Kick-off: 2 t trackless electric transfer cart

Foundries, die shops and machine halls ask us for a low, battery-powered flat-deck cart that carries heavy work between crane bays without rails. They order from our catalogue; plan for 100 a year.

**Load.** An overhead crane sets down up to 2,000 kg, on bearers that reach across the deck. Loads measure up to 2.6 x 1.4 m. The centre is normally on the centreline and within 250 mm of the middle lengthways. If a load lands 700 mm off lengthways and 400 mm to one side, the cart must not tip. The frame must pass a 3,000 kg static proof load.

**Size.** At most 3.4 m long and 2.1 m wide over everything, with the deck no higher than 500 mm. Own mass is at most 1,600 kg, and the crane must be able to lift the empty cart. It must turn round in a 6 m bay.

**Running.** It drives both ways at 20 m/min or more, fully loaded, on indoor concrete that may be 30 mm out of plane at one corner. Clearance on a level floor is at least 40 mm. It stops within 0.2 m, holds itself when power fails, and can still be moved when dead.

**Power.** 48 V, with 2.4 kW of drive power in all and 2.5 hours at that power. Customers' 48 V, 25 A wall chargers end in a two-pole SBS 75X connector with its pilot contacts bridged. The cart must not drive while plugged in.

**Operation.** One person walks with it, using a radio control or a panel on the cart. Anyone at any corner must be able to stop it, and it should notice obstacles 1 m away. Wet loads drip on the deck.

We have a fabrication and machine shop with a paint line. Outside firms supply castings, forgings, mouldings, extrusions, heat treatment, plating, electronics and standard drive equipment.

# The design

**What the load does to four supports**

The payload weighs 19.6 kN and I allow 1,450 kg for the cart, so the wheels carry 33.8 kN. Two cases size the running gear: full load on uneven concrete, where a drive wheel may lose its grip, and a misplaced load, which may tip the cart or overload one wheel. The 3 t proof load sizes the frame.

**Turning without rails**

Two wheels at the rear, each with its own motor, steer by their difference in speed, so there is no steering drive. A single steered wheel would carry about 21 kN with the load 250 mm to the rear. That is more than the 1,800 kg of a 250 x 90 mm wheel, and a larger one takes height under a low deck.

Drive wheels amidships would turn in a smaller circle, but need castors at both ends and springs to keep the drive wheels down. With the drive axle 990 mm behind the middle, the far corner sweeps a radius of √(2,490² + 850²) = 2,631 mm. That is a 5.3 m circle, which fits the bay.

**Keeping both drive wheels on a bad floor**

Two castors bolted straight to a stiff frame would lift a wheel on a floor 30 mm out of plane. They therefore sit on a levelling beam, 1,120 mm apart and 2,200 mm ahead of the drive axle.

One central pivot is simplest, but it fails with the misplaced load. The beam and castors, about 110 kg, don't hold the frame down. The rest of the cart and the load have their common centre 2,000 x 400 / 3,340 = 240 mm off the centreline, where the support reaches only about 225 mm to each side, so the frame would tip onto the beam's stop. Two pins, 250 mm from the middle, widen it to about 385 mm. The frame rests on both pins in slots that are open downward. The beam rocks on one while the other sinks, up to 2.5 degrees, which is 1,120 x tan 2.5° = 49 mm between the castors. Welded blocks stop it there.

With the load 700 mm forward, one pin can take about 33.8 x 1,396 / 2,200 = 21.5 kN. In a spin the castors trail 90 mm sideways, and the heavier one can then carry 21.5 x 900 / 1,120 = 17.3 kN, against 2,500 kg rated. The beam is S355 tube, 100 x 80 x 10. It bends most when the heavier castor trails outward and carries 13.8 kN. At the pin, with the hub's hole taken out, it has about 65 cm³: 13.8 kN x 400 mm / 65 cm³ = 85 MPa.

**Torque at the wheel**

| Each drive wheel | N m |
|---|---|
| Running straight, 2 t amidships (estimate) | 92 |
| Starting a spin, 2 t amidships (estimate) | 225 |
| Motor and reducer: 7.6 x 47 x 0.85 | 300 |
| Peak, set by the driver; the reducer bears 450 | 450 |
| Brake: 8 x 47 | 376 |

At 1,500 rpm the wheel turns at 32 rpm, which gives 25 m/min. The motors are 1.2 kW each. Twin castor wheels roll round each other as they swivel, so they scrub less than one wide wheel.

Each axle is C45 and runs in two sealed spherical roller bearings, 170 mm apart, on both sides of the wheel. An overhung wheel would save a housing but would bend the axle and the frame more. At 20 kN the 55 mm seat sees 20,000 x 170 / 4 / 16,300 mm³ = 52 MPa, before the keyway's notch. A tyre sliding sideways with 12 kN raises that to 98 MPa. Fatigue at the notch is still to be worked out. The inner bearing locates the axle and the outer one floats 1 mm each way. The reducer's hollow shaft sits on the axle, and polyurethane buffers hold its torque lug.

**A low frame with the battery inside**

Two box beams, 100 x 150 mm in 8 mm S235, run between the axle beams. Under the proof load at midspan, plus the cart's own weight, the moment is 29.4 x 2.2 / 4 + 14.2 x 2.2 / 8 = 20.1 kN m. At the vent holes in their flanges the two beams have 275 cm³, so the stress is 73 MPa.

Eight 6 V, 180 Ah lead-acid blocks hang in two cradles beside these beams, below long hatches. They store 48 x 180 = 8.6 kWh. A lithium pack would be lighter, but the mass estimate doesn't call for it. The deck is 6 mm plate with flush hatches.

**Making a hundred a year**

At this volume the frame is sawn section and laser-cut plate, fillet-welded, with no tooling beyond jigs. Seats that must line up are cut after welding: the wheel pads are milled on the rear axle beam, and the bush seats are reamed in the levelling beam. The four slotted cheeks are milled first, then welded with a setting bar in each pair.

The bearing housings are the exception. At 400 a year a sand casting in ductile iron gives boss, web and foot in one piece. It asks for 1.5 degrees of draft both ways from the parting line, fillets of 4 to 5 mm and stock on the milled faces. Skirts are flat laser-cut sheet; recesses and boxes are folded as well.

**Stopping, sensing and charging**

Each corner has a stop button. The four are chained in two channels with the key switch and the radio's stop. Opening the chain cuts the brakes' current, the drivers' torque and both main contactors. Eight infrared sensors look out near the corners.

The charging socket is dead until the plug's bridge joins its pilot contacts. That pulls in a charge relay, whose mirror contacts hold the stop chain open. The cart therefore can't drive while plugged in, even if no current flows.

**Cables and drips**

Battery cables are 25 mm² behind a 125 A fuse on the plus pole. Cables cross the beams in 32 mm steel conduits with bushed ends, and enter the control box through grommets with ties. A folded hood leads drips past the panel and socket, and a roof covers the motor drivers.

**Building and servicing it**

1. Finish the two axle beams, close the frame round them, then weld on the deck, tap, drill and paint.
2. Fit cradles, shelf, control box and motor drivers.
3. Build each drive on the bench and bolt it up from below with eight M12 bolts, then fit the long M12 bolt through its torque lug.
4. Lift the levelling beam into its slots and screw on four keepers.
5. Lower the batteries in, clamp them and screw on the fuse, then fit skirts, hatches, eyes and hoops.

Batteries come out through the long hatches. Twelve skirts on M6 screws open the sides and ends.

**Check against the brief**

- Payload 2,000 kg and 3 t proof load: the main beams are met by calculation, at 73 MPa against the 235 at which S235 yields; the whole frame is to be tested.
- Load size: met. The deck is 2,994 x 1,694 mm, with 1,646 mm between the hoops, which lift out.
- Length and width: met, at 3,007 mm over the screw heads and 1,838 mm over the lifting eyes.
- Deck height: met, at 450 mm.
- Mass: not shown yet. The 1,450 kg estimate leaves only 150 kg, and the scanners, load sensors and any larger battery blocks come on top; to be added up with them, then weighed.
- Crane lift: met for the eyes, with vertical slings. If two eyes carry everything, each takes 725 kg of its 1,000. Their welded seats are to be proof-tested. Slings at 45 degrees to a single hook would raise the 725 kg to 1,025, so a bought lifting frame for 2 t goes with the cart and keeps them upright, its four hooks set 1,782 x 1,270 mm apart.
- Turning in 6 m: met, at 5.3 m.
- Speed: met, at 25 m/min.
- Floor 30 mm out of plane: met for travel of the beam, at 49 mm. Grip with the load 250 mm forward is narrow and is to be tested.
- Clearance: met on a level floor, at 50 mm. At the beam's stop the corner posts are only about 20 mm off the floor.
- Not tipping: met by calculation on a level floor. On an uneven one the misplaced load can lift a drive wheel, and the cart then stands on the other three corners. That stays open: how far the deck rocks must be worked out, and the buyer asked whether it may.
- Stopping in 0.2 m: braking takes 0.42² / (2 x 1.74) = 0.05 m, plus reaction time; to be tested.
- Holding without power: met by the spring-applied brakes, whose 2 x 376 / 0.125 = 6,016 N hold the full load amidships even on 10 degrees.
- Moving a dead cart: met by crane, once the load is off; towing is provided for, but not proven. Loaded, rolling alone takes 2 x 92 / 0.125 = 1,470 N, too much for hands, and the tow turns the reducers and motors too, so the pull is to be tested. The brakes' own levers have no latch, and the rear skirts must come off to reach them. A 24 V pack therefore plugs into a socket on the control side and frees both brakes while its button is held. A fifth lifting eye screws into a boss at either end for the tow, and bears 1,000 x 9.81 = 9,810 N. The boss is welded into a 4 mm wall without a pad, so its seat is to be proof-tested too. The tow must keep to 25 m/min, because motors that are turned faster feed too high a voltage back into their drivers. Pack and eye go with the cart. The stop buttons don't act on the pack: whoever holds its button brakes by letting go.
- 48 V and 2.4 kW: met. The 2.5 hours are in doubt: at 60 A they take 150 of the 180 Ah, lead-acid blocks give less than their rating at high current, and the battery guard cuts out under 45 V. The blocks' capacity at 60 A must be had from their maker, and larger ones fitted if it falls short; then to be tested.
- Customers' chargers: met, with an SBS 75X socket behind a 32 A breaker for their 25 A.
- Charging interlock: met by the circuit; tested on every cart.
- Stop at any corner: met.
- Radio and panel control: provided; the radio's range is to be tested, as the aerial hangs under the deck.
- Obstacles at 1 m: not met midway between sensors, elsewhere to be tested. The end sensors stand 1,390 mm apart and the side ones 2,490 mm, so the middle between them is the doubtful place. Their narrow beams would have to spread 35 degrees or more to either side to meet there 1 m out. Two safety laser scanners at opposite corners must replace them, which may cut into the corner posts.
- Drips: hood and roof provided; to be tested.

The main trade-off is the two-pin beam. When it rocks, the front load goes over to one pin and unloads one drive wheel. A full load far forward or to one side then has too little grip to start a turn, and towards the rear corner it can put 20 kN on a wheel rated for 17.7. Nothing senses the load's place, so the operator must have it set down again before driving. Load sensors at both pins and both drive wheels must therefore block the drive outside limits that are still to be worked out. Room for them at the wheels is still to be found, as the housings are bolted straight to their pads. A step under both castors can also tip the beam fore and aft until it reseats with a knock. The keepers stop the pins as it tips, and they and their M6 bolts must still be calculated for that.

**What comes next**

The model that follows lacks these two changes, which hold up its release.

1. Set the load limits and build in the sensors.
2. Seat the scanners and test them.

design.py (build123d, millimetres) builds the pieces and their assembly, and ends with product, the parts list, where each made piece names the folder of its shop programs. Its other words: bodies: what moves as one, the first standing still; joins: how the copies of a body hold; joints: a tree, each at 0 in the pose drawn; stops: copies that meet at the end of a range; couples: gears, screws, belts and cables; followers: pushed along until they touch; rolls: how it runs on the floor; springs: their two ends; cables: drawn only; order: each copy with the way it comes from, and how far; show: about six seconds of the product at work; along: threaded on before the wire is fixed; carries: the load of its use; yearly: how many are made in a year; spec: the ratings, loads, sizes and flows of such a product; drives: what moves each axis; tools: tool points with their payload; unit: two parts of one bought reducer or screw. Part 1 of 4:

FILE: design.py
"""Trackless electric transfer cart, 2 t: two driven wheels at the rear, two twin castors on a levelling beam at the front.

z is up, +y is forward, and the control side is +x.
"""
import math

from build123d import *


# ---- Body
LENGTH, WIDTH, HEIGHT, CLEARANCE = 3000, 1700, 450, 50
PAYLOAD_KG = 2000
DECK_INSET, DECK_R = 3, 5
TACK, TACK_PITCH, END_TACKS, SIDE_TACKS = (18, 5), 135, 12, 22  # stitch welds along the rim of the deck
BAND_W, BAND_H, BAND_R = 40, 100, 6  # the corner posts are square tube of the same width
DECK_T, BAND_T = 6, 4  # thicknesses
SIDE, END, TOP = WIDTH / 2, LENGTH / 2, HEIGHT - DECK_T
INNER_X, INNER_Y, BAND_LOW = SIDE - BAND_W, END - BAND_W, TOP - BAND_H
BAND_Z = TOP - BAND_H / 2
VENT_D, LEAD_IN = 6, 0.5  # vents of closed hollows and chamfers of seats

# ---- Hatches: the openings as (x0, x1, y0, y1)
LONG_HATCH, END_HATCH, SMALL_HATCH = (175, 790, -610, 610), (-100, 415, 1035, 1435), (630, 790, 650, 985)
HATCH_GAP, HATCH_R = 2, 8
HOOK_D, HOOK_EDGE, HOOK_SIDE = 10, 20, 58  # holes for the lifting hooks
SMALL_HOOK_EDGE = 60

# ---- Beams and ribs
BEAM_W, BEAM_H, BEAM_T, BEAM_X = 100, 150, 8, 140
AXLE_BEAM_W, AXLE_BEAM_R, AXLE_BEAM_Y = 80, 12, 990
BEAM_LOW, BEAM_Z = TOP - BEAM_H, TOP - BEAM_H / 2
BEAM_END, BEAM_FACE = AXLE_BEAM_Y - AXLE_BEAM_W / 2, AXLE_BEAM_Y + AXLE_BEAM_W / 2
CHANNEL_H, CHANNEL_W, CHANNEL_T, CHANNEL_Y = 120, 60, 6, 600
CHANNEL_Z, CHANNEL_START = TOP - CHANNEL_H / 2, BEAM_X + BEAM_W / 2
CHANNEL_L, TIE_L = INNER_X - CHANNEL_START, 2 * BEAM_X - BEAM_W
RIB, RIB_T, LEDGE = 50, 5, 20
END_RIB_L, BAY_RIB_L, LEDGE_L = INNER_Y - BEAM_FACE, BEAM_END - CHANNEL_Y - CHANNEL_W, 2 * CHANNEL_Y
END_RIB_H, END_RIB_XS = 30, (END_HATCH[1] - LEDGE + RIB / 2, END_HATCH[0] + LEDGE - RIB / 2, -500)  # flat tube, which the levelling beam clears
BAY_RIB_X = SMALL_HATCH[0] + LEDGE - RIB
HATCH_RIB_X, HATCH_RIB_L, HATCH_RIB_YS = 475, 550, (-300, -25, 250)
END_HATCH_RIB_L, END_LEDGE_L, END_LEDGE_XS = 455, 220, (40, 200)  # the ledges at the front and at the rear
CONDUIT_D, CONDUIT_T = 32, 2
TUBE_PLAY, BOSS_PLAY = 1, 0.5  # in the holes that they are welded into, where they lie against one side
CONDUIT_L, CROSS_CONDUIT_L, END_CONDUIT_L = 460, 400, 1120
CONDUIT_Y, CROSS_CONDUIT_Y, SIDE_CONDUIT_Y = (CHANNEL_Y + BEAM_FACE) / 2, 380, -220
SIGNAL_X, POWER_X, BAND_CONDUIT_Z = 772, 425, 372

# ---- Skirts
SKIRT_T, SKIRT_GAP, SCREW_EDGE, SCREW_END = 2, 0.5, 12, 13
SEAM = 635
SIDE_SEAMS, END_SEAMS = (-INNER_Y, -SEAM, 0, SEAM, INNER_Y), (-INNER_X, 0, INNER_X)
SCREW_ZS = (CLEARANCE + SCREW_EDGE, BAND_LOW - SCREW_EDGE)
RAIL, RAIL_T, SEAM_POST_W, SEAM_RIB = 30, 6, 50, (25, 10)
SEAM_POST_L, SEAM_RIB_L = BAND_LOW - CLEARANCE - 2 * RAIL, BAND_LOW - CLEARANCE - 2 * RAIL_T
WINDOW, SENSOR_Z, SENSOR_Y, SENSOR_X = (92, 40), 130, 1245, 695
SOUNDER_Z, SLOT, SLOT_PITCH, SLOT_COLUMNS = 242, (5, 27), (12.5, 39), (1, 2, 3, 2, 3, 2, 3, 2, 1)
SOCKET_Y, SOCKET_WINDOW, SOCKET_WINDOW_Z = -560, (72, 40), 138
CONNECTOR, CONNECTOR_Z, CONNECTOR_PROUD = (38, 64, 20), 120, 8  # two-pole battery connector with pilot contacts, type SBS 75X
CONNECTOR_SCREWS, CONNECTOR_SCREW_IN, CONNECTOR_POLES, CONNECTOR_PILOTS = 19.1, 26, 22, 8
RELEASE_AT, RELEASE_DEEP = (238, 269), 30  # the socket for freeing the brakes of a dead cart
CLINCH_HOLE = {5: 6.4, 6: 8.75}  # for self-clinching nuts
CLEAR = {3: 3.4, 4: 4.5, 5: 5.5, 6: 6.6, 8: 9, 10: 11, 12: 13.5}  # clearance holes by thread

# ---- Control recess and stop surrounds
THIN_T, THIN_R, FOLD_GAP = 1.5, 1.5, 0.3
RECESS_Y, RECESS_Z = -260, 198
RECESS, RECESS_FLANGE, RECESS_DEEP, RECESS_SCREWS = (424, 182), (452, 228), 38, (215, 102)
SCREEN_AT, SCREEN, SCREEN_CUT, SCREEN_SCREWS = (-102, -2), (177, 127), (150, 100), (164, 114)
CONTROL_XS, CONTROL_YS = (30, 99, 168), (27, -43)
METER_AT, DIAL_AT, LAMP_AT = ((x, CONTROL_YS[0]) for x in CONTROL_XS)
DISCONNECT_AT, KEY_AT, SELECTOR_AT = ((x, CONTROL_YS[1]) for x in CONTROL_XS)
BUTTON_D, METER_D, PANEL_PLAY, STEM_D, DISCONNECT_SCREWS = 22, 40, 0.3, 12, 34  # 22 mm devices to IEC 60947-5-1
SURROUND, SURROUND_FLANGE, SURROUND_DEEP, SURROUND_SCREWS = (60, 60), (100, 100), 42, 82
STOP_Z_RIGHT, STOP_Z_LEFT = 217, 253
HOOD_L, HOOD_W, HOOD_LIP, HOOD_Y, HOOD_IN = 550, 116, 20, -315, 4

# ---- Hoops and lifting eyes
HOOP_YS, HOOP_W, HOOP_D, HOOP_R = (-1035, 0, 1035), 320, 14, 30
HOOP_KNEE, HOOP_TOP, HOOP_LEAN, CROSSBAR_Z, CROSSBAR_D = 55, 136, 20, 43, 12  # heights above the deck
HOOP_T, CROSSBAR_T = 3, 2  # walls
HOOP_SLANT, CROSSBAR_L = (HOOP_TOP - HOOP_KNEE) / math.cos(math.radians(HOOP_LEAN)), HOOP_W - 9
SOCKET_D, SOCKET_T, SOCKET_L = 20, 2, BAND_H  # seal-welded into both walls of the band
HOOP_FOOT, LEG_HOLE = SOCKET_L + DECK_T, SOCKET_D - 2 * SOCKET_T
LEG_YS = [y + side * HOOP_W / 2 for y in HOOP_YS for side in (-1, 1)]
DRAIN_D, DRAIN_SHIFT, BAND_DRAINS = 8, 6, (-1380, 1380)  # a socket's drain lies off its middle, where the leg can't shut it
EYE_Z, EYE_PAD, EYE_PAD_T, EYE_PAD_R, EYE_THREAD = 398, (80, 84), 12, 16, 16
BOSS_D, BOSS_L = 32, BAND_W + EYE_PAD_T
TOW_PROUD = 3  # room for the fillet round a towing boss, which stands no further out than the skirt screws
TOW_BOSS_L = BAND_W - BAND_T + TOW_PROUD

# ---- Drives; sizes along the axle count outward from the wheel's middle
TRACK, WHEEL_D, WHEEL_W, RATIO = 1250, 250, 90, 47
AXLE_Z = WHEEL_D / 2
TYRE_T, TYRE_CROWN, TYRE_EDGE = 20, 0.5, 2
CORE_D, RIM_D, HUB_D, WEB_T, WHEEL_BORE, CORE_DRAFT, CORE_FILLET = WHEEL_D - 2 * TYRE_T, 184, 96, 22, 55, 3, 8
BEARING_BORE, BEARING_D, BEARING_W = 50, 90, 28  # BS2-2210-2RS
HOUSING_U, HOUSING_D, HOUSING_W, HOUSING_WEB, HOUSING_DRAFT, HOUSING_FILLET = 85, 130, 46, 35, 1.5, 5
FOOT_L, FOOT_W, FOOT_T, FOOT_BOLTS, SPOT_D, SPOT_DEEP = 220, 70, 22, (180, 36), 26, 3
DOWEL_D, DOWEL_L, DOWEL_PITCH, DOWEL_DEEP = 10, 24, 120, 12
PAD_T, PAD_US, PAD_W, SEAT_WIDE, SEAT_DEEP = 20, (-240, 150), 250, 80, 2
SOLE_Z, FOOT_SHIFT = BEAM_LOW - PAD_T + SEAT_DEEP, (FOOT_W - HOUSING_W) / 2  # the foot is flush with the boss on the side of the wheel
FOOT_H, FOOT_U = SOLE_Z - AXLE_Z, HOUSING_U + FOOT_SHIFT
COLLAR_D, LIP_SEAL_D, LIP_SEAL_W, COVER_SEAL_BORE, COVER_SEAL_D, COVER_SEAL_W = 60, 80, 7, 45, 62, 8
SEAL_STOP_D, SEAL_STOP_T = 72, 1.5
BEARING_IN, BEARING_OUT = HOUSING_U - BEARING_W / 2, HOUSING_U + BEARING_W / 2
COVER_U, COVER_T, COVER_PCD, COVER_ROOM, COVER_THREAD = HOUSING_U + HOUSING_W / 2, 12, 110, 78, 16
COVER_SPIGOT, COVER_PLAY = COVER_U - BEARING_OUT, 0.05
BEARING_FLOAT = 1  # the outer bearing stands so far off its housing's shoulder, and as far off its cover
NUT_U, END_SPIGOT = BEARING_OUT + BEARING_FLOAT, COVER_SPIGOT - 2 * BEARING_FLOAT
NUT_PITCH, NUT_W, THREAD_END, RELIEF_D, RELIEF_W = 1.5, 14, 115, 47.7, 3  # locknut GUK M50 x 1.5; relief to DIN 76
CLIP_GROOVE, CLIP_SLOT, CLIP_T = 47, 2.15, 2  # DIN 471
REDUCER_U, REDUCER_W, REDUCER_BORE = -215, 130, 40
AXLE_SHOULDER, AXLE_END, AXLE_THREAD = REDUCER_U + REDUCER_W / 2, REDUCER_U - REDUCER_W / 2 + 2, 24
SEAT_OVER, SLIP = 0.01, 0.02  # k6 bearing seats; g6 seats of keyed hubs
WHEEL_KEY, REDUCER_KEY, MOTOR_KEY = (16, 10, 63, 6, 4.3), (12, 8, 80, 5, 3.3), (6, 6, 20, 3.5, 2.8)  # DIN 6885: b, h, l, t1, t2
WASHER_D, WASHER_T, LOCK_WASHER = 54, 12, (19.5, 13, 2.5)  # LOCK_WASHER: a pair of wedge rings for M12
HANGER_Y, BUFFER_D, BUFFER_H, BUFFER_PRESS, LUG_T, LUG_HOLE, SLEEVE_D, HANGER_WASHER_T = 100, 40, 20, 1, 16, 22, 18, 5
HANGER_STACK, POST_D, POST_T = 2 * BUFFER_H + LUG_T, 25, 6  # POST: the tube of the spacer round the long M12 bolt
HANGER_POST_L = FOOT_H - HANGER_STACK / 2 - HANGER_WASHER_T
MOTOR_BACK, MOTOR_RISE, MOTOR_FLANGE, MOTOR_FLANGE_T, MOTOR_SPIGOT, MOTOR_PCD, MOTOR_L = 135, 25, 130, 14, 110, 145, 200
MOTOR_SHAFT, MOTOR_KEY_Z, HUB_SCREW_Z, MOTOR_PLUG, HALL_PLUG = 22, -28, -13, (0, 85, 75), (0, 85, 93)
BRAKE_D, BRAKE_L, BRAKE_PCD, BRAKE_BORE, BRAKE_HUB, BRAKE_HUB_L, BRAKE_SLEEVE = 103, 49.8, 90, 19, 30, 20, 9
BRAKE_FLANGE, BRAKE_DISC, BRAKE_PLATE, BRAKE_GAP = 7, 7, 6, 0.2
LEVER_Z, LEVER_L, LEVER_SWING, LEVER_PIN, YOKE_R, YOKE_W, YOKE_T = 28, 135, 12, 5, 55, 10, 3
RETURN_PCD, RETURN_D, RETURN_WIRE, RETURN_FREE, PIP_D, PIP_H = 125, 8, 0.8, 25, 5.5, 3  # the springs that push the hand release back
RETURN_L = LEVER_Z - YOKE_W / 2 - YOKE_T
ENCODER_D, ENCODER_L, ENCODER_BORE, ENCODER_SCREWS = 58, 28, 10, 72
COWL_BORE, COWL_T, COWL_L, COWL_LAP = 134, 1.5, 102, 14

# ---- Levelling beam and castors
# The frame rests on two pins in the beam, in slots that are open downward. The beam stays level while the front axle's load lies between
# the pins; beyond that it rocks on one pin, and the other sinks in its slots. So it gives at that load times PIVOT_X: at 1.4 kN m on the
# empty cart, 3.7 with 2 t amidships and 5.8 with 2 t at y 900, and the castors, which stand further out, can always turn it.
WHEELBASE, CASTOR_TRACK, PIVOT_X, ROCK = 2200, 1120, 250, 2.5
CASTOR_Y = WHEELBASE - AXLE_BEAM_Y
CASTOR_D, CASTOR_W, CASTOR_H, TRAIL, CASTOR_PLATE, CASTOR_PLATE_T, CASTOR_BOLTS = 200, 60, 255, 90, (255, 200), 10, (210, 160)
CASTOR_AXLE, CASTOR_NUT, CASTOR_SPACER, FORK_T, TREAD_CROWN = 30, 41, 3, 12, 4
TWIN_PITCH = CASTOR_W + 2 * CASTOR_SPACER
FORK_GAP = 2 * TWIN_PITCH
CASTOR_PAD_T, ROCKER_W, ROCKER_H, ROCKER_T, ROCKER_R, ROCKER_L = 20, 80, 100, 10, 15, CASTOR_TRACK + CASTOR_BOLTS[0]
BEAM_CAP_T = 4
PIVOT_Z = CASTOR_H + CASTOR_PAD_T + ROCKER_H / 2
# The cheeks stand 170 before and behind the swivels, so the castors' contact lies between them whichever way they trail.
REACH, NOSE = CASTOR_Y - BEAM_FACE, INNER_Y - CASTOR_Y  # from the swivels to the axle beam and to the end band
CHEEK_T, CHEEK_TOP, INNER_CHEEK_W, ARM_GAP = 20, TOP - PIVOT_Z, 180, 100
CHEEK_GAP = 2 * (REACH - CHEEK_T)
PIVOT_D, PIN_PLAY, JOURNAL_D, SLOT_W, PIN_DROP, END_PLAY = 35, 0.07, 30, 31.5, 25, 1
CHEEK_LOW = -JOURNAL_D / 2 - PIN_DROP
PIVOT_HUB_D, BUSH_D, BUSH_L, BUSH_PRESS, BUSH_FLANGE, NIPPLE_AT = 65, 42, 40, 0.08, (54, 3.5), 100
HUB_PLAY = 2  # at each flange, so that the bushes don't wedge between the cheeks when a step in the floor tips the beam onto its keepers
PIVOT_HUB_L = CHEEK_GAP - 2 * (BUSH_FLANGE[1] + HUB_PLAY)
BUSH_BORE = PIVOT_D + 0.06  # the press closes it to the size of the pivot
ARM_T, ARM_LOW, ARM_LAND, ARM_NOTCH, ARM_NOTCH_Z, ARM_SLOPE, ARM_R, TIE_H = 25, 295, 12, 104, 381, 30, 20, 50
KEEPER, KEEPER_T, KEEPER_SCREWS, KEEPER_THREAD = (84, 18), 18, 64, 18
ROCK_STOP_T, ROCK_STOP_X, HORN_Z, HORN_PLAY = 20, 570, 306, 4
ROCK_STOP_Z = round(PIVOT_Z + (ROCK_STOP_X - PIVOT_X) * math.tan(math.radians(ROCK)) + ROCKER_H / 2 / math.cos(math.radians(ROCK)), 2)

# ---- Battery and electrics
BLOCK, BLOCK_POLES, POLE_H, POLE_THREAD = (180, 260, 248), (55, 95), 15, 12
FUSE, FUSE_REACH, FUSE_TAB = (42, 30, 28), 60, 3
TRAY_T, TRAY_R, TRAY_TOP, TRAY_BOLTS = 5, 5, 410, 110
CRADLE_X, CRADLE_W, CRADLE_Z, CRADLE_LIP, TIE_Y, TIE_ROD_L = 300, 194, 64, 50, 553, 285
CHOCK_Y, CHOCK_L, CHOCK_LEG, CHOCK_TRAVEL = 2 * BLOCK[1], 172, 57, 10
CLAMP_W, CLAMP_H, CLAMP_T, CLAMP_L = 40, 20, 4, 1140
SHELF_X, SHELF_W, SHELF_Z, SHELF_LIP = 590, 270, 120, 28
BOX, BOX_Y, BOX_H, BOX_T, BOX_R, BOX_LIP, BOX_SCREWS, LID_SCREWS = (250, 640), 180, 200, 2, 2, 24, (200, 580), (160, 666)
LID_SKIRT, BACKPLATE, BACKPLATE_T, SPACER_H = 18, (230, 620), 4, 8
BOX_Z = SHELF_Z + TRAY_T
PLATE_Z = BOX_Z + BOX_T + SPACER_H + BACKPLATE_T
GROMMET_D, GROMMET_Z, REAR_GROMMETS, SIDE_GROMMETS = 40, 275, (-70, 0, 70), (50, 150, 250)
BUSBAR_AT, CONTACTORS_AT, RESISTOR_AT, DIN_AT, BOARD_AT = (-65, -210), ((70, -220), (0, -220)), (0, -290), (0, 12), (0, 240)
BUSBAR_SCREWS, CONTACTOR_SCREWS, RESISTOR_SCREWS, DIN_SCREWS, DIN_L = 130, 90, 70, 334, 348
BUSBAR_H, CONTACTOR_H, RESISTOR = 35, 90, (56, 16, 16)
CHARGE_RELAY_AT, GUARD_AT, MODULE_SCREWS = (-88, -80), (88, -85), 78
CHARGE_RELAY, GUARD, MODULE_POST = (44, 64, 60), (44, 64, 40), 8
BREAKER, CONVERTER, RELAY, CONTROLLER, END_BRACKET = (80, 18, 72), (110, 60, 100), (99, 45, 100), (90, 130, 70), (44, 8, 35)
BOARD, BOARD_T, BOARD_HOLE, HEADER_H, STANDOFF_D, STANDOFF_L = (160, 100), 1.6, 3.2, 7, 4.2, 12
BOARD_HOLES = [(x, y) for x in (-75, 0, 75) for y in (-45, 45)]
CORNER_PLUGS, CONTROLLER_PLUG, PANEL_PLUG, SUPPLY_PLUG, RELAY_PLUG = [(x, 34) for x in (-54, -18, 18, 54)], (-30, -34), (35, -34), (-68, -15), (62, -15)
RECEIVER, RECEIVER_Y, RECEIVER_SCREWS, COAX_AT, COAX_H = (140, 60, 45), 552, 160, (-50, 0), 10
AERIAL_X, AERIAL_Y, AERIAL_L, AERIAL_STUD, AERIAL_PLATE, AERIAL_PLATE_T, AERIAL_EDGE = 270, 800, 225, 16, (160, 80), 4, 40
COOLER_X, COOLER_W, COOLER_L, COOLER_Z, COOLER_H, COOLER_T, COOLER_R = 140, 400, 270, 270, 105, 6, 9
COOLER_BOLTS, COOLER_BOLT_Z = (-150, 0, 150), 350
DRIVER, DRIVER_XS, DRIVER_Y, DRIVER_SCREWS, DRIVER_POST = (140, 180, 50), (-95, 95), -150, (156, 140), 6
DRIVER_MINUS, DRIVER_PLUS, DRIVER_BUS, DRIVER_STOP, DRIVER_OUTS = (45, 66), (45, 44), (45, 22), (45, 0), (-20, -45, -70)
ROOF, ROOF_Y, ROOF_H, ROOF_LIP, ROOF_T, ROOF_POST_D, ROOF_POST_T = (430, 260), -148, 110, 15, 2, 12, 2.5
SENSOR, SENSOR_BACK, SENSOR_SCREWS, LENS_PITCH, LEAD_HOLE = (70, 30, 42), 46, 44, 22, 12
BRACKET_T, BRACKET_W, BRACKET_H, BRACKET_FOOT, BRACKET_SCREWS, BRACKET_SCREW_IN = 4, 70, 92, 40, 46, 20
CONNECTOR_SEAT = 32
CORNER_PLATE_W, CORNER_PLATE_T, CORNER_PLATE_ZS, SOUNDER_SCREWS = 120, 4, (195, 400), 70
JUNCTION, JUNCTION_Z, JUNCTION_SCREWS, JUNCTION_PORTS, JUNCTION_PLUG = (84, 30, 22), 312, 100, (-30, -10, 10, 30), 18

LOW, HIGH = (Align.CENTER, Align.CENTER, Align.MIN), (Align.CENTER, Align.CENTER, Align.MAX)
BOTH = (1, -1)
ALONG_Y = (90, 0, 0)
ALONG_X = (0, 90, 0)


def grid(across, along, at=(0, 0)):
    """The corners of a rectangle, or the ends of a line if one size is 0."""
    return list(dict.fromkeys((at[0] + i * across / 2, at[1] + j * along / 2) for i in BOTH for j in BOTH))


def ring(diameter, count, start):
    return [(diameter / 2 * math.cos(a), diameter / 2 * math.sin(a)) for a in (math.radians(start + 360 * k / count) for k in range(count))]


def screw_row(seams):
    """Each skirt has a screw at both ends and in the middle of an edge."""
    return [u for a, b in zip(seams, seams[1:]) for u in (a + SCREW_END, (a + b) / 2, b - SCREW_END)]


def middle(opening):
    return (opening[0] + opening[1]) / 2, (opening[2] + opening[3]) / 2


def extent(opening):
    return opening[1] - opening[0], opening[3] - opening[2]


HATCHES = {
    LONG_HATCH: grid(2 * middle(LONG_HATCH)[0], 0),
    END_HATCH: grid(0, 2 * middle(END_HATCH)[1], (middle(END_HATCH)[0], 0)),
    SMALL_HATCH: grid(2 * middle(SMALL_HATCH)[0], 2 * middle(SMALL_HATCH)[1]),
}
SIDE_BRACKETS, END_BRACKETS = (-SENSOR_Y, SOCKET_Y, SENSOR_Y), (-SENSOR_X, SENSOR_X)
TRAY_BOLT_XS = [x + side * TRAY_BOLTS / 2 for x in (CRADLE_X, SHELF_X) for side in BOTH]
RECESS_HOLES = [(i * RECESS_SCREWS[0], j * RECESS_SCREWS[1]) for i in (-1, 0, 1) for j in BOTH]
PAD_HOLES = [p for side in BOTH for p in grid(FOOT_BOLTS[1], FOOT_BOLTS[0], (side * FOOT_U, 0))]
PAD_SEATS, PAD_DOWELS, PAD_CLAMPS = (FOOT_U, -FOOT_U, REDUCER_U), grid(2 * FOOT_U, DOWEL_PITCH), grid(156, 160, (-78, 0))
PAD_THREADS = PAD_HOLES + grid(0, 2 * HANGER_Y, (REDUCER_U, 0))
COVER_HOLES, MOTOR_HOLES, BRAKE_HOLES = ring(COVER_PCD, 4, 45), ring(MOTOR_PCD, 4, 45), ring(BRAKE_PCD, 3, 30)
RETURN_SPOTS = ring(RETURN_PCD, 3, 30)[:2]
CLAMP_HOLES = [(95, y) for y in (-35, 0, 35)]
KEEPER_HOLES, CHEEK_CLAMPS = grid(KEEPER_SCREWS, 0), grid(KEEPER_SCREWS, 0, (0, 30))
RAIL_DRAINS = [(u, BAND_W / 2 - SKIRT_T) for u in (*BAND_DRAINS, *(y + math.copysign(DRAIN_SHIFT, y) for y in LEG_YS))]
LEG_HOLES = [(side * (SIDE - BAND_W / 2), y) for side in BOTH for y in LEG_YS]
CONNECTOR_THREADS = grid(CONNECTOR_SCREWS, 0, (0, CONNECTOR_SCREW_IN - CONNECTOR_PROUD - SENSOR_BACK))
BOX_THREADS, RECEIVER_THREADS = grid(*BOX_SCREWS, (0, BOX_Y)), grid(RECEIVER_SCREWS, 0, (0, RECEIVER_Y))
DEVICE_THREADS = grid(0, BUSBAR_SCREWS, BUSBAR_AT) + grid(RESISTOR_SCREWS, 0, RESISTOR_AT) + [p for a in CONTACTORS_AT for p in grid(0, CONTACTOR_SCREWS, a)]
DEVICE_THREADS += grid(0, MODULE_SCREWS, CHARGE_RELAY_AT) + grid(0, MODULE_SCREWS, GUARD_AT)
DIN_THREADS, STANDOFF_HOLES = grid(0, DIN_SCREWS, DIN_AT), [(BOARD_AT[0] + x, BOARD_AT[1] + y) for x, y in BOARD_HOLES]
DRIVER_THREADS, ROOF_THREADS = [p for x in DRIVER_XS for p in grid(*DRIVER_SCREWS, (x, DRIVER_Y))], grid(380, 194, (0, -159))
JUNCTION_THREADS = grid(JUNCTION_SCREWS, 0, (0, JUNCTION_Z))


# ======== Sections and stock shapes
def half_section(points):
    """Half of a turned shape, as (radius, z)."""
    with BuildSketch(Plane.XZ) as section:
        Polygon(*points, align=None)
    return section.sketch


def turned(points):
    with BuildPart() as part:
        revolve(half_section(points), Axis.Z)
    return part.part


def box_section(width, height, wall, radius):
    with BuildSketch(Plane.YZ) as section:
        RectangleRounded(width, height, radius)
        RectangleRounded(width - 2 * wall, height - 2 * wall, radius - wall, mode=Mode.SUBTRACT)
    return section.sketch


def angle_section(leg, wall):
    with BuildSketch(Plane.YZ) as section:
        Polygon((0, 0), (leg, 0), (leg, wall), (wall, wall), (wall, leg), (0, leg), align=None)
    return section.sketch


def channel_section(width, height, wall):
    with BuildSketch(Plane.YZ) as section:
        Rectangle(width, height, align=(Align.CENTER, Align.MIN))
        with Locations((0, wall)):
            Rectangle(width - 2 * wall, height, align=(Align.CENTER, Align.MIN), mode=Mode.SUBTRACT)
    return section.sketch


def tube_section(diameter, wall):
    with BuildSketch(Plane.YZ) as section:
        Circle(diameter / 2)
        Circle(diameter / 2 - wall, mode=Mode.SUBTRACT)
    return section.sketch


def cut_length(section, length):
    with BuildPart() as bar:
        extrude(section, length / 2, both=True)
    return bar.part


def bend_section(plane, centre, radius, thick, quadrant):
    """A quarter turn of sheet round a centre; the quadrant is given by two signs."""
    with BuildSketch(plane) as section:
        with Locations(centre):
            Circle(radius + thick)
            Circle(radius, mode=Mode.SUBTRACT)
            Rectangle(2 * (radius + thick), 2 * (radius + thick), align=[Align.MIN if s > 0 else Align.MAX for s in quadrant], mode=Mode.INTERSECT)
    return section.sketch


def strip_section(plane, u0, u1, v0, v1):
    with BuildSketch(plane) as section:
        with Locations((u0, v0)):
            Rectangle(u1 - u0, v1 - v0, align=(Align.MIN, Align.MIN))
    return section.sketch


def folded_wall(way, reach, root, length, height, thick, radius, lip=None):
    """A wall folded up from a floor on z = 0, with its outer face at reach along way.

    root is the length of its bend; lip is (reach, length) of a flange that is turned outward.
    """
    plane = Plane(origin=(0, 0, 0), x_dir=(*way, 0), z_dir=(way[1], -way[0], 0))
    outer = radius + thick
    with BuildPart() as wall:
        extrude(bend_section(plane, (reach - outer, outer), radius, thick, (1, -1)), root / 2, both=True)
        extrude(strip_section(plane, reach - thick, reach, outer, height - outer if lip else height), length / 2, both=True)
        if lip:
            extrude(bend_section(plane, (reach + radius, height - outer), radius, thick, (-1, 1)), length / 2, both=True)
            extrude(strip_section(plane, reach + radius, lip[0], height - thick, height), lip[1] / 2, both=True)
    return wall.part


def folded_tray(size, heights, thick, radius, lips=(None, None)):
    """A floor with four walls; heights and lips are those of the walls across x and across y."""
    floor = [s - 2 * (radius + thick) for s in size]
    with BuildPart() as tray:
        Box(*floor, thick, align=LOW)
        for k, way in ((0, (1, 0)), (0, (-1, 0)), (1, (0, 1)), (1, (0, -1))):
            add(folded_wall(way, size[k] / 2, floor[1 - k], size[1 - k] - 2 * (thick + FOLD_GAP), heights[k], thick, radius, lips[k]))
    return tray.part


def flanged_tray(size, flange, deep):
    """A recess whose upper and lower flanges run the full width, with the side flanges between them."""
    lips = (flange[0] / 2, size[1] + 2 * (THIN_R - FOLD_GAP)), (flange[1] / 2, flange[0])
    return folded_tray(size, (deep, deep), THIN_T, THIN_R, lips)


# ======== Frame
def make_side_band():
    with BuildPart() as band:
        extrude(box_section(BAND_W, BAND_H, BAND_T, BAND_R), INNER_Y, both=True)
        with Locations(*[(u, BOSS_PLAY / 2) for u in LEG_YS]):
            Hole((SOCKET_D + BOSS_PLAY) / 2)
        with Locations(*[(u, 0, -BAND_H / 2) for u in BAND_DRAINS]):
            Hole(DRAIN_D / 2, 2 * BAND_T)
        with Locations(*[(side * SEAM, 0, EYE_Z - BAND_Z - BOSS_PLAY / 2) for side in BOTH]):
            Cylinder((BOSS_D + BOSS_PLAY) / 2, 2 * BAND_W, rotation=ALONG_Y, mode=Mode.SUBTRACT)
    return band.part


def make_end_band():
    with BuildPart() as band:
        extrude(box_section(BAND_W, BAND_H, BAND_T, BAND_R), INNER_X, both=True)
        with Locations((0, -BAND_W / 2, EYE_Z - BAND_Z - BOSS_PLAY / 2)):
            Cylinder((BOSS_D + BOSS_PLAY) / 2, 4 * BAND_T, rotation=ALONG_Y, mode=Mode.SUBTRACT)
        with Locations((0, BAND_W / 2, BAND_H / 4)):
            Cylinder(VENT_D / 2, 4 * BAND_T, rotation=ALONG_Y, mode=Mode.SUBTRACT)
    return band.part


def make_corner_post():
    return cut_length(box_section(BAND_W, BAND_W, BAND_T, BAND_R), TOP - CLEARANCE)


def make_beam_web():
    with BuildPart() as web:
        with BuildSketch():
            Rectangle(2 * BEAM_END, BEAM_H)
            with Locations(*grid(2 * CROSS_CONDUIT_Y, 0, (0, CHANNEL_Z - BEAM_Z + TUBE_PLAY / 2))):
                Circle((CONDUIT_D + TUBE_PLAY) / 2, mode=Mode.SUBTRACT)
        extrude(amount=BEAM_T)
    return web.part


def make_beam_flange():
    with BuildPart() as flange:
        with BuildSketch():
            Rectangle(2 * BEAM_END, BEAM_W - 2 * BEAM_T)
            Circle(VENT_D, mode=Mode.SUBTRACT)
        extrude(amount=BEAM_T)
    return flange.part


def axle_beam(conduits):
    with BuildPart() as beam:
        extrude(box_section(AXLE_BEAM_W, BEAM_H, BEAM_T, AXLE_BEAM_R), INNER_X, both=True)
        with Locations(*[(x + TUBE_PLAY / 2, 0, CHANNEL_Z - BEAM_Z) for x in conduits]):
            Cylinder((CONDUIT_D + TUBE_PLAY) / 2, 2 * AXLE_BEAM_W, rotation=ALONG_Y, mode=Mode.SUBTRACT)
    return beam.part


def make_front_axle_beam():
    return axle_beam([SIGNAL_X])


def make_rear_axle_beam():
    with BuildPart() as beam:
        add(axle_beam([SIGNAL_X, POWER_X]))
        with Locations(*[(COOLER_X + x, -AXLE_BEAM_W / 2, COOLER_BOLT_Z - BEAM_Z) for x in COOLER_BOLTS]):
            Cylinder(8 / 2, 4 * BEAM_T, rotation=ALONG_Y, mode=Mode.SUBTRACT)  # M8
    return beam.part


def make_cross_channel():
    centre = CHANNEL_START + CHANNEL_L / 2
    with BuildPart() as channel:
        extrude(channel_section(CHANNEL_H, CHANNEL_W, CHANNEL_T), CHANNEL_L / 2, both=True)
        with Locations(*[(x + TUBE_PLAY / 2 - centre, 0) for x in (SIGNAL_X, POWER_X)]):
            Hole((CONDUIT_D + TUBE_PLAY) / 2)
        with Locations(*[(x - centre, 0) for x in TRAY_BOLT_XS]):
            Hole(CLEAR[10] / 2)
    return channel.part


def make_centre_tie():
    return cut_length(channel_section(CHANNEL_H, CHANNEL_W, CHANNEL_T), TIE_L)


def make_end_rib():
    with BuildPart() as rib:
        extrude(box_section(RIB, END_RIB_H, BAND_T, BAND_R), END_RIB_L / 2, both=True)
        Cylinder(VENT_D / 2, END_RIB_H, align=HIGH, mode=Mode.SUBTRACT)
    return rib.part


def make_bay_rib():
    return cut_length(angle_section(RIB, RIB_T), BAY_RIB_L)


def make_hatch_ledge():
    return cut_length(angle_section(RIB, RIB_T), LEDGE_L)


def make_hatch_rib():
    return cut_length(angle_section(RIB, RIB_T), HATCH_RIB_L)


def make_end_hatch_rib():
    """Stiffens the rear hatch; the front one lies on the arms of a pivot."""
    return cut_length(angle_section(RIB, RIB_T), END_HATCH_RIB_L)


def make_end_ledge():
    return cut_length(angle_section(RIB, RIB_T), END_LEDGE_L)


def make_conduit():
    return cut_length(tube_section(CONDUIT_D, CONDUIT_T), CONDUIT_L)


def make_cross_conduit():
    return cut_length(tube_section(CONDUIT_D, CONDUIT_T), CROSS_CONDUIT_L)


def make_end_conduit():
    return cut_length(tube_section(CONDUIT_D, CONDUIT_T), END_CONDUIT_L)


def skirt_rail(seams, brackets=()):
    with BuildPart() as rail:
        extrude(angle_section(RAIL, RAIL_T), seams[-1], both=True)
        with Locations(*[(u, 0, SCREW_EDGE) for u in screw_row(seams)]):
            Cylinder(6 / 2, 4 * RAIL_T, rotation=ALONG_Y, mode=Mode.SUBTRACT)  # M6
        for u in brackets:
            with Locations(*grid(BRACKET_SCREWS, 0, (u, BRACKET_SCREW_IN - SKIRT_T))):
                Hole(5 / 2)  # M5
    return rail.part


def make_upper_side_rail():
    """The legs of the hoops stand on it."""
    with BuildPart() as rail:
        add(skirt_rail(SIDE_SEAMS))
        with Locations(*RAIL_DRAINS):
            Hole(DRAIN_D / 2)
    return rail.part


def make_lower_side_rail():
    return skirt_rail(SIDE_SEAMS, SIDE_BRACKETS)


def make_upper_end_rail():
    return skirt_rail(END_SEAMS)


def make_lower_end_rail():
    return skirt_rail(END_SEAMS, END_BRACKETS)


def make_seam_post():
    with BuildPart() as post:
        Box(SEAM_POST_L, SEAM_POST_W, RAIL_T)
    return post.part


def make_seam_rib():
    """Stands on edge behind a seam post, and takes a knock on the skirts up to the band."""
    with BuildPart() as rib:
        Box(SEAM_RIB_L, SEAM_RIB[1], SEAM_RIB[0])
    return rib.part


def make_corner_plate():
    """Hangs from the end band and carries a junction box, and behind the slots a sounder."""
    with BuildPart() as plate:
        with BuildSketch():
            with Locations((0, sum(CORNER_PLATE_ZS) / 2)):
                RectangleRounded(CORNER_PLATE_W, CORNER_PLATE_ZS[1] - CORNER_PLATE_ZS[0], 6)
            with Locations((0, SOUNDER_Z)):
                Circle(LEAD_HOLE / 2, mode=Mode.SUBTRACT)
            with Locations(*grid(SOUNDER_SCREWS, 0, (0, SOUNDER_Z))):
                Circle(CLEAR[4] / 2, mode=Mode.SUBTRACT)
        extrude(amount=CORNER_PLATE_T)
        with Locations(*JUNCTION_THREADS):
            Hole(4 / 2)  # M4
    return plate.part


def make_panel_hood():
    """A gutter that leads what drips through the hatch above past both ends of the control panel and the charging socket."""
    with BuildPart() as hood:
        Box(HOOD_L, HOOD_W - 2 * SKIRT_T, SKIRT_T, align=(Align.CENTER, Align.MIN, Align.MIN))
        add(folded_wall((0, 1), HOOD_W, HOOD_L, HOOD_L, HOOD_LIP, SKIRT_T, SKIRT_T))
    return hood.part


def make_aerial_plate():
    """The aerial hangs from it into the empty front bay, down to the gap under the skirts."""
    with BuildPart() as plate:
        with BuildSketch():
            with Locations((AERIAL_EDGE, 0)):
                RectangleRounded(*AERIAL_PLATE, 6, align=(Align.MAX, Align.CENTER))
            Circle(CLEAR[12] / 2, mode=Mode.SUBTRACT)
        extrude(amount=AERIAL_PLATE_T)
    return plate.part


def make_deck():
    across, along = WIDTH - 2 * DECK_INSET, LENGTH - 2 * DECK_INSET
    with BuildPart() as deck:
        with BuildSketch():
            RectangleRounded(across, along, DECK_R)
            # The stitch welds along the rim are drawn as tongues of the plate
            with GridLocations(TACK_PITCH, along, END_TACKS, 2):
                SlotOverall(*TACK)
            with GridLocations(across, TACK_PITCH, 2, SIDE_TACKS):
                SlotOverall(*TACK, rotation=90)
            for opening, places in HATCHES.items():
                with Locations(*places):
                    RectangleRounded(*extent(opening), HATCH_R, mode=Mode.SUBTRACT)
            with Locations(*LEG_HOLES):
                Circle(LEG_HOLE / 2, mode=Mode.SUBTRACT)
        extrude(amount=DECK_T)
    return deck.part


def hatch(opening, hooks_apart=0, hook_edge=HOOK_EDGE):
    """Lies flush on its ledges and is lifted by hooks in the holes at its ends."""
    across, along = (s - 2 * HATCH_GAP for s in extent(opening))
    with BuildPart() as plate:
        with BuildSketch():
            RectangleRounded(across, along, HATCH_R - HATCH_GAP)
            with Locations(*grid(hooks_apart, along - 2 * hook_edge)):
                Circle(HOOK_D / 2, mode=Mode.SUBTRACT)
        extrude(amount=DECK_T)
    return plate.part


def make_long_hatch():
    return hatch(LONG_HATCH)


def make_end_hatch():
    return hatch(END_HATCH, extent(END_HATCH)[0] - 2 * HOOK_SIDE)


def make_small_hatch():
    return hatch(SMALL_HATCH, hook_edge=SMALL_HOOK_EDGE)


def make_eye_pad():
    with BuildPart() as pad:
        with BuildSketch():
            RectangleRounded(*EYE_PAD, EYE_PAD_R)
            Circle((BOSS_D + BOSS_PLAY) / 2, mode=Mode.SUBTRACT)
        extrude(amount=EYE_PAD_T)
    return pad.part


def make_eye_boss():
    with BuildPart() as boss:
        extrude(tube_section(BOSS_D, (BOSS_D - EYE_THREAD) / 2), BOSS_L / 2, both=True)  # tapped M16 right through
    return boss.part


def make_towing_boss():
    """Stands against the inner wall of an end band, and takes a lifting eye when a dead cart is towed."""
    return cut_length(tube_section(BOSS_D, (BOSS_D - EYE_THREAD) / 2), TOW_BOSS_L)  # tapped M16


def make_hoop_socket():
    return cut_length(tube_section(SOCKET_D, SOCKET_T), SOCKET_L)


def make_hoop():
    lean = math.radians(HOOP_LEAN)
    leg = [(0, -HOOP_FOOT), (0, HOOP_KNEE), (-HOOP_SLANT * math.sin(lean), HOOP_TOP)]
    with BuildPart() as hoop:
        with BuildLine() as path:
            FilletPolyline(*[(-HOOP_W / 2, *p) for p in leg], *[(HOOP_W / 2, *p) for p in leg[::-1]], radius=HOOP_R)
        with BuildSketch(Plane(origin=(-HOOP_W / 2, *leg[0]))):
            Circle(HOOP_D / 2)
            Circle(HOOP_D / 2 - HOOP_T, mode=Mode.SUBTRACT)
        sweep(path=path.wire())
    return hoop.part


def make_crossbar():
    with BuildPart() as bar:
        extrude(tube_section(CROSSBAR_D, CROSSBAR_T), CROSSBAR_L / 2, both=True)
        with Locations(*grid(HOOP_W, 0)):
            Hole(HOOP_D / 2)  # saddles for the legs
    return bar.part


# ======== Skirts; y is the height above the floor
def skirt_face(start, end):
    length = end - start
    with BuildSketch() as face:
        with Locations((0, CLEARANCE)):
            Rectangle(length - 2 * SKIRT_GAP, BAND_LOW - CLEARANCE - SKIRT_GAP, align=(Align.CENTER, Align.MIN))
        with Locations(*[(u, z) for u in screw_row((-length / 2, length / 2)) for z in SCREW_ZS]):
            Circle(CLEAR[6] / 2, mode=Mode.SUBTRACT)
    return face.sketch


def corner_skirt(stop_z):
    u = SENSOR_Y - (SEAM + INNER_Y) / 2
    with BuildPart() as skirt:
        with BuildSketch():
            add(skirt_face(SEAM, INNER_Y))
            with Locations((u, SENSOR_Z)):
                Rectangle(*WINDOW, mode=Mode.SUBTRACT)
            with Locations((u, stop_z)):
                Rectangle(*(s + 2 * (THIN_R + SKIRT_GAP) for s in SURROUND), mode=Mode.SUBTRACT)
                with GridLocations(SURROUND_SCREWS, SURROUND_SCREWS, 2, 2):
                    Circle(CLINCH_HOLE[5] / 2, mode=Mode.SUBTRACT)
        extrude(amount=SKIRT_T)
    return skirt.part


def make_right_corner_skirt():
    return corner_skirt(STOP_Z_RIGHT)


def make_left_corner_skirt():
    return corner_skirt(STOP_Z_LEFT)


def make_left_middle_skirt():
    with BuildPart() as skirt:
        extrude(skirt_face(0, SEAM), SKIRT_T)
    return skirt.part


def make_right_middle_skirt():
    with BuildPart() as skirt:
        extrude(skirt_face(0, SEAM), SKIRT_T)
        with Locations((RELEASE_AT[0] - SEAM / 2, RELEASE_AT[1])):
            Hole((BUTTON_D + PANEL_PLAY) / 2)
    return skirt.part


def make_panel_skirt():
    with BuildPart() as skirt:
        with BuildSketch():
            add(skirt_face(-SEAM, 0))
            with Locations((SOCKET_Y + SEAM / 2, SOCKET_WINDOW_Z)):
                Rectangle(*SOCKET_WINDOW, mode=Mode.SUBTRACT)
            with Locations((RECESS_Y + SEAM / 2, RECESS_Z)):
                Rectangle(*(s + 2 * (THIN_R + SKIRT_GAP) for s in RECESS), mode=Mode.SUBTRACT)
                with Locations(*RECESS_HOLES):
                    Circle(CLINCH_HOLE[6] / 2, mode=Mode.SUBTRACT)
        extrude(amount=SKIRT_T)
    return skirt.part


def end_skirt(side, slots=()):
    u = side * (SENSOR_X - INNER_X / 2)
    with BuildPart() as skirt:
        with BuildSketch():
            add(skirt_face(0, INNER_X))
            with Locations((u, SENSOR_Z)):
                Rectangle(*WINDOW, mode=Mode.SUBTRACT)
            for column, count in enumerate(slots):
                with Locations((u + (column - len(slots) // 2) * SLOT_PITCH[0], SOUNDER_Z)):
                    with GridLocations(0, SLOT_PITCH[1], 1, count):
                        SlotOverall(SLOT[1], SLOT[0], rotation=90, mode=Mode.SUBTRACT)
        extrude(amount=SKIRT_T)
    return skirt.part


def make_end_skirt():
    return end_skirt(1)


def make_slotted_skirt():
    return end_skirt(-1, SLOT_COLUMNS)


def make_control_recess():
    with BuildPart() as recess:
        add(flanged_tray(RECESS, RECESS_FLANGE, RECESS_DEEP))
        with BuildSketch():
            with Locations(SCREEN_AT):
                Rectangle(*SCREEN_CUT)
            with Locations(*grid(*SCREEN_SCREWS, SCREEN_AT), *grid(0, DISCONNECT_SCREWS, DISCONNECT_AT)):
                Circle(CLEAR[4] / 2)
            with Locations(METER_AT):
                Circle((METER_D + PANEL_PLAY) / 2)
            with Locations(DIAL_AT, LAMP_AT, KEY_AT, SELECTOR_AT):
                Circle((BUTTON_D + PANEL_PLAY) / 2)
            with Locations(DISCONNECT_AT):
                Circle(STEM_D / 2 + 1)
            with Locations(*RECESS_HOLES):
                Circle(CLEAR[6] / 2)
        extrude(amount=RECESS_DEEP, mode=Mode.SUBTRACT)
    return recess.part


def make_stop_surround():
    with BuildPart() as surround:
        add(flanged_tray(SURROUND, SURROUND_FLANGE, SURROUND_DEEP))
        Hole((BUTTON_D + PANEL_PLAY) / 2)
        with GridLocations(SURROUND_SCREWS, SURROUND_SCREWS, 2, 2):
            Hole(CLEAR[5] / 2)
    return surround.part


# ======== Drive; z runs outward along the axle, and x points up
def make_wheel_pad():
    """z = 0 is the floor of its three milled seats."""
    with BuildPart() as pad:
        with BuildSketch(Plane.XY.offset(-SEAT_DEEP)):
            with Locations((sum(PAD_US) / 2, 0)):
                RectangleRounded(PAD_US[1] - PAD_US[0], PAD_W, 10)
        extrude(amount=PAD_T)
        with Locations(*[(u, 0) for u in PAD_SEATS]):
            Box(SEAT_WIDE, PAD_W, SEAT_DEEP, align=HIGH, mode=Mode.SUBTRACT)
        with Locations(*PAD_THREADS):
            Hole(12 / 2)  # M12
        with Locations(*PAD_DOWELS):
            Hole(DOWEL_D / 2)
        with Locations(*PAD_CLAMPS):
            Hole(CLEAR[8] / 2)  # for the screws that hold it on the risers of the mill
    return pad.part


def housing_casting(stock=0):
    """Boss, web and foot, drafted both ways from the parting on z = 0. stock stands on the sole and on the cover's face."""
    slope = math.tan(math.radians(HOUSING_DRAFT))
    radius, under, half, web = HOUSING_D / 2, FOOT_H - FOOT_T, HOUSING_W / 2, HOUSING_D / 2 - 2 * HOUSING_FILLET
    with BuildPart() as casting:
        revolve(half_section([(0, -half), (radius, -half), (radius + slope * half, 0), (radius - slope * stock, half + stock), (0, half + stock)]), Axis.Z)
        with BuildSketch() as foot:
            with Locations((under, 0)):
                RectangleRounded(FOOT_T + 4, FOOT_L, 2, align=(Align.MIN, Align.CENTER))
        for reach in (FOOT_W - half, -half):
            extrude(foot.sketch, reach, taper=HOUSING_DRAFT)
        with BuildSketch() as plan:
            Rectangle(under + FOOT_T / 2, 2 * web, align=(Align.MIN, Align.CENTER))
        for reach in (HOUSING_WEB - half, -half):
            extrude(plan.sketch, reach, taper=HOUSING_DRAFT)
        fillet([e for e in casting.edges() if (p := e @ 0.5).X < under + 1 and abs(p.Y) < web - 1 and abs(p.Z - HOUSING_WEB + half) < 0.1], HOUSING_FILLET)
        corners = casting.edges().filter_by(lambda e: abs((e @ 0.5).X - under) < 1 and abs(abs((e @ 0.5).Y) - web) < 1 and e.length > 10)
        fillet(corners, HOUSING_FILLET - 1)
        if not stock:
            split(bisect_by=Plane.YZ.offset(FOOT_H), keep=Keep.BOTTOM)
    return casting.part


HOUSING_BORE = [(BEARING_D / 2 + 1, HOUSING_W / 2), (BEARING_D / 2, HOUSING_W / 2 - 1), (BEARING_D / 2, -BEARING_W / 2), (LIP_SEAL_D / 2 + 1, -BEARING_W / 2),
                (LIP_SEAL_D / 2, -BEARING_W / 2 - 1), (LIP_SEAL_D / 2, SEAL_STOP_T - HOUSING_W / 2), (SEAL_STOP_D / 2, SEAL_STOP_T - HOUSING_W / 2),
                (SEAL_STOP_D / 2, -HOUSING_W / 2)]


def make_bearing_housing():
    with BuildPart() as housing:
        add(housing_casting())
        revolve(half_section([(0, HOUSING_W / 2), *HOUSING_BORE, (0, -HOUSING_W / 2)]), Axis.Z, mode=Mode.SUBTRACT)
        with Locations(*[(x, y, HOUSING_W / 2) for x, y in COVER_HOLES]):
            Hole(6 / 2, COVER_THREAD)  # M6
            Hole(5 / 2, COVER_THREAD + 4)
        with Locations(*CLAMP_HOLES):
            Hole(CLEAR[8] / 2)  # for the screws that hold it on the mill
        with Locations(Plane.YZ.offset(FOOT_H - FOOT_T + SPOT_DEEP) * Pos(0, FOOT_SHIFT)):
            with GridLocations(*FOOT_BOLTS, 2, 2):
                Cylinder(CLEAR[12] / 2, FOOT_T, align=LOW, mode=Mode.SUBTRACT)
                Cylinder(SPOT_D / 2, FOOT_T, align=HIGH, mode=Mode.SUBTRACT)
        with Locations(Plane.YZ.offset(FOOT_H) * Pos(0, FOOT_SHIFT)):
            with GridLocations(DOWEL_PITCH, 0, 2, 1):
                Hole(DOWEL_D / 2, DOWEL_DEEP + 1)
                Hole(DOWEL_D / 2 - 0.1, DOWEL_DEEP + 2)
    return housing.part


def cover_outside(spigot):
    radius = (BEARING_D - COVER_PLAY) / 2
    return [(radius - 0.5, -spigot), (radius, 0.5 - spigot), (radius, 0), (HOUSING_D / 2, 0), (HOUSING_D / 2, COVER_T - 1), (HOUSING_D / 2 - 1, COVER_T)]

END_COVER_INSIDE = [(COVER_ROOM / 2, -END_SPIGOT), (COVER_ROOM / 2, COVER_T - 3), (0, COVER_T - 3)]
SEAL_COVER_INSIDE = [(COVER_ROOM / 2, -COVER_SPIGOT), (COVER_ROOM / 2, 0), (COVER_SEAL_D / 2 + 1, 0), (COVER_SEAL_D / 2, 1), (COVER_SEAL_D / 2, COVER_T - 2),
                     (COVER_SEAL_BORE / 2 + 1.5, COVER_T - 2), (COVER_SEAL_BORE / 2 + 1.5, COVER_T)]


def make_end_cover():
    """Its spigot stops short of the outer bearing, which floats both ways."""
    with BuildPart() as cover:
        revolve(half_section([*cover_outside(END_SPIGOT), (0, COVER_T), *END_COVER_INSIDE[::-1]]), Axis.Z)
        with Locations(*COVER_HOLES):
            Hole(CLEAR[6] / 2)
    return cover.part


def make_seal_cover():
    """Its spigot holds the inner bearing, which locates the axle."""
    with BuildPart() as cover:
        revolve(half_section([*cover_outside(COVER_SPIGOT), *SEAL_COVER_INSIDE[::-1]]), Axis.Z)
        with Locations(*COVER_HOLES):
            Hole(CLEAR[6] / 2)
    return cover.part


def stepped(steps, lead=LEAD_IN):
    """The outline of a shaft from its end inward, for steps of (diameter, from z, to z); each begins with a lead-in."""
    return [p for d, a, b in steps for p in ((d / 2 - lead, a), (d / 2, a + math.copysign(lead, b - a)), (d / 2, b))]


AXLE_OUTER = stepped([(BEARING_BORE + SEAT_OVER, THREAD_END, WHEEL_W / 2 - 2), (WHEEL_BORE - SLIP, WHEEL_W / 2 - 2, -WHEEL_W / 2),
                      (COLLAR_D, -WHEEL_W / 2, -BEARING_IN + 0.5)])
AXLE_INNER = stepped([(REDUCER_BORE - SLIP, AXLE_END, AXLE_SHOULDER), (COVER_SEAL_BORE, AXLE_SHOULDER, -COVER_U),
                      (BEARING_BORE + SEAT_OVER, -COVER_U, -BEARING_IN)]) + [(COLLAR_D / 2 - 0.5, -BEARING_IN)]
AXLE_GROOVES = ((RELIEF_D, NUT_U + 0.5, RELIEF_W), (CLIP_GROOVE, -BEARING_OUT, CLIP_SLOT))  # diameter, outer flank, width
KEYWAYS = ((WHEEL_KEY, WHEEL_BORE, 0), (REDUCER_KEY, REDUCER_BORE, REDUCER_U))


def make_axle():
    with BuildPart() as axle:
        revolve(half_section([(0, THREAD_END), *AXLE_OUTER, *AXLE_INNER[::-1], (0, AXLE_END)]), Axis.Z)
        for diameter, z, width in AXLE_GROOVES:
            with Locations((0, 0, z)):
                Cylinder(BEARING_BORE, width, align=HIGH, mode=Mode.SUBTRACT)
                Cylinder(diameter / 2, width, align=HIGH)
        for (width, height, length, depth, _), diameter, u in KEYWAYS:
            with BuildSketch(Plane.YZ.offset(diameter / 2 - depth)):
                with Locations((0, u)):
                    SlotOverall(length, width, rotation=90)
            extrude(amount=height, mode=Mode.SUBTRACT)
        with Locations((0, 0, AXLE_END)):
            Cylinder(12 / 2, AXLE_THREAD, align=LOW, mode=Mode.SUBTRACT)  # M12
            Cylinder(10.2 / 2, AXLE_THREAD + 6, align=LOW, mode=Mode.SUBTRACT)
    return axle.part


def sleeve_outline(outer, bore, length, lead=LEAD_IN):
    a, b = bore / 2, outer / 2
    return [(a + lead, 0), (b - lead, 0), (b, lead), (b, length - lead), (b - lead, length), (a + lead, length), (a, length - lead), (a, lead)]


SPACER_L, SPACER_BORE = BEARING_IN + BEARING_FLOAT - WHEEL_W / 2, BEARING_BORE + 0.1


def make_wheel_spacer():
    return turned(sleeve_outline(COLLAR_D, SPACER_BORE, SPACER_L))


def thick_washer(diameter, thickness):
    with BuildPart() as washer:
        Cylinder(diameter / 2, thickness, align=LOW)
        Hole(CLEAR[12] / 2)
    return washer.part


def make_axle_washer():
    return thick_washer(WASHER_D, WASHER_T)


def make_hanger_washer():
    return thick_washer(BUFFER_D, HANGER_WASHER_T)


def make_hanger_post():
    return cut_length(tube_section(POST_D, POST_T), HANGER_POST_L)


# ======== Levelling beam
def make_levelling_beam():
    with BuildPart() as beam:
        extrude(box_section(ROCKER_W, ROCKER_H, ROCKER_T, ROCKER_R), ROCKER_L / 2, both=True)
        with Locations(*[(side * PIVOT_X, 0, TUBE_PLAY / 2) for side in BOTH]):
            Cylinder((PIVOT_HUB_D + TUBE_PLAY) / 2, 2 * ROCKER_W, rotation=ALONG_Y, mode=Mode.SUBTRACT)
    return beam.part


def make_beam_cap():
    """Shuts an end of the levelling beam; it leaves half of the wall free for the fillet."""
    with BuildPart() as cap:
        with BuildSketch():
            RectangleRounded(ROCKER_W - ROCKER_T, ROCKER_H - ROCKER_T, ROCKER_R - ROCKER_T / 2)
            with Locations((0, ROCKER_T + VENT_D - ROCKER_H / 2)):
                Circle(VENT_D / 2, mode=Mode.SUBTRACT)
        extrude(amount=BEAM_CAP_T)
    return cap.part


NIPPLE_SEAT, NIPPLE_SPOT, NIPPLE_Z = PIVOT_HUB_D / 2 - 1.5, 16, PIVOT_HUB_L / 2 + NIPPLE_AT


def make_pivot_hub():
    """The nipple in its underside fills the room between the bushes with grease."""
    with BuildPart() as hub:
        revolve(half_section(sleeve_outline(PIVOT_HUB_D, BUSH_D, PIVOT_HUB_L)), Axis.Z)
        with Locations(Location((0, -NIPPLE_SEAT, NIPPLE_Z), ALONG_Y)):
            Cylinder(NIPPLE_SPOT / 2, NIPPLE_SPOT, align=LOW, mode=Mode.SUBTRACT)
            Cylinder(8 / 2, NIPPLE_SEAT, align=HIGH, mode=Mode.SUBTRACT)  # M8 x 1
    return hub.part


BUSH_OUTSIDE = stepped([(BUSH_D + BUSH_PRESS, -BUSH_L, 0)]) + [(BUSH_FLANGE[0] / 2, 0), (BUSH_FLANGE[0] / 2, BUSH_FLANGE[1])]
BUSH_INSIDE = [(BUSH_BORE / 2 + 0.5, -BUSH_L), (BUSH_BORE / 2, 0.5 - BUSH_L), (BUSH_BORE / 2, BUSH_FLANGE[1] - 0.5), (BUSH_BORE / 2 + 0.5, BUSH_FLANGE[1])]


def make_pivot_bush():
    return turned(BUSH_OUTSIDE + BUSH_INSIDE[::-1])


PIN_SHOULDER, PIN_END, PIN_FILLET = CHEEK_GAP / 2 - END_PLAY, CHEEK_GAP / 2 + CHEEK_T - 2 * END_PLAY, 0.8
PIN_OUTSIDE = stepped([(JOURNAL_D, PIN_END, PIN_SHOULDER), (PIVOT_D - PIN_PLAY, PIN_SHOULDER, 0)])


def make_pivot_pin():
    """Its journals lie in the slots of the cheeks, and its shoulders keep it between them."""
    with BuildPart() as pin:
        revolve(half_section([(0, PIN_END), *PIN_OUTSIDE[:-1], *[(r, -z) for r, z in PIN_OUTSIDE[-2::-1]], (0, -PIN_END)]), Axis.Z)
        fillet([e for e in pin.edges().filter_by(GeomType.CIRCLE) if round(e.radius, 2) == JOURNAL_D / 2 and round(abs(e.arc_center.Z), 2) == PIN_SHOULDER], PIN_FILLET)
    return pin.part


SEAT_Y = (JOURNAL_D - SLOT_W) / 2


def cheek(width, stock=0):
    """y = 0 is the axis of the pin, which bears in the round end of the slot. stock stands in the slot until it is milled."""
    with BuildPart() as plate:
        with BuildSketch():
            with Locations((0, CHEEK_LOW)):
                Rectangle(width, CHEEK_TOP - CHEEK_LOW, align=(Align.CENTER, Align.MIN))
            with Locations((0, SEAT_Y + CHEEK_LOW)):
                SlotCenterToCenter(-2 * CHEEK_LOW, SLOT_W - 2 * stock, rotation=90, mode=Mode.SUBTRACT)
        extrude(amount=CHEEK_T)
        if not stock:
            with Locations(*[Location((x, CHEEK_LOW, CHEEK_T / 2), ALONG_Y) for x, _ in KEEPER_HOLES]):
                Hole(6 / 2, KEEPER_THREAD)  # M6
                Hole(5 / 2, KEEPER_THREAD + 4)
            with Locations(*CHEEK_CLAMPS):
                Hole(CLEAR[6] / 2)  # for the screws that hold it on the mill
    return plate.part
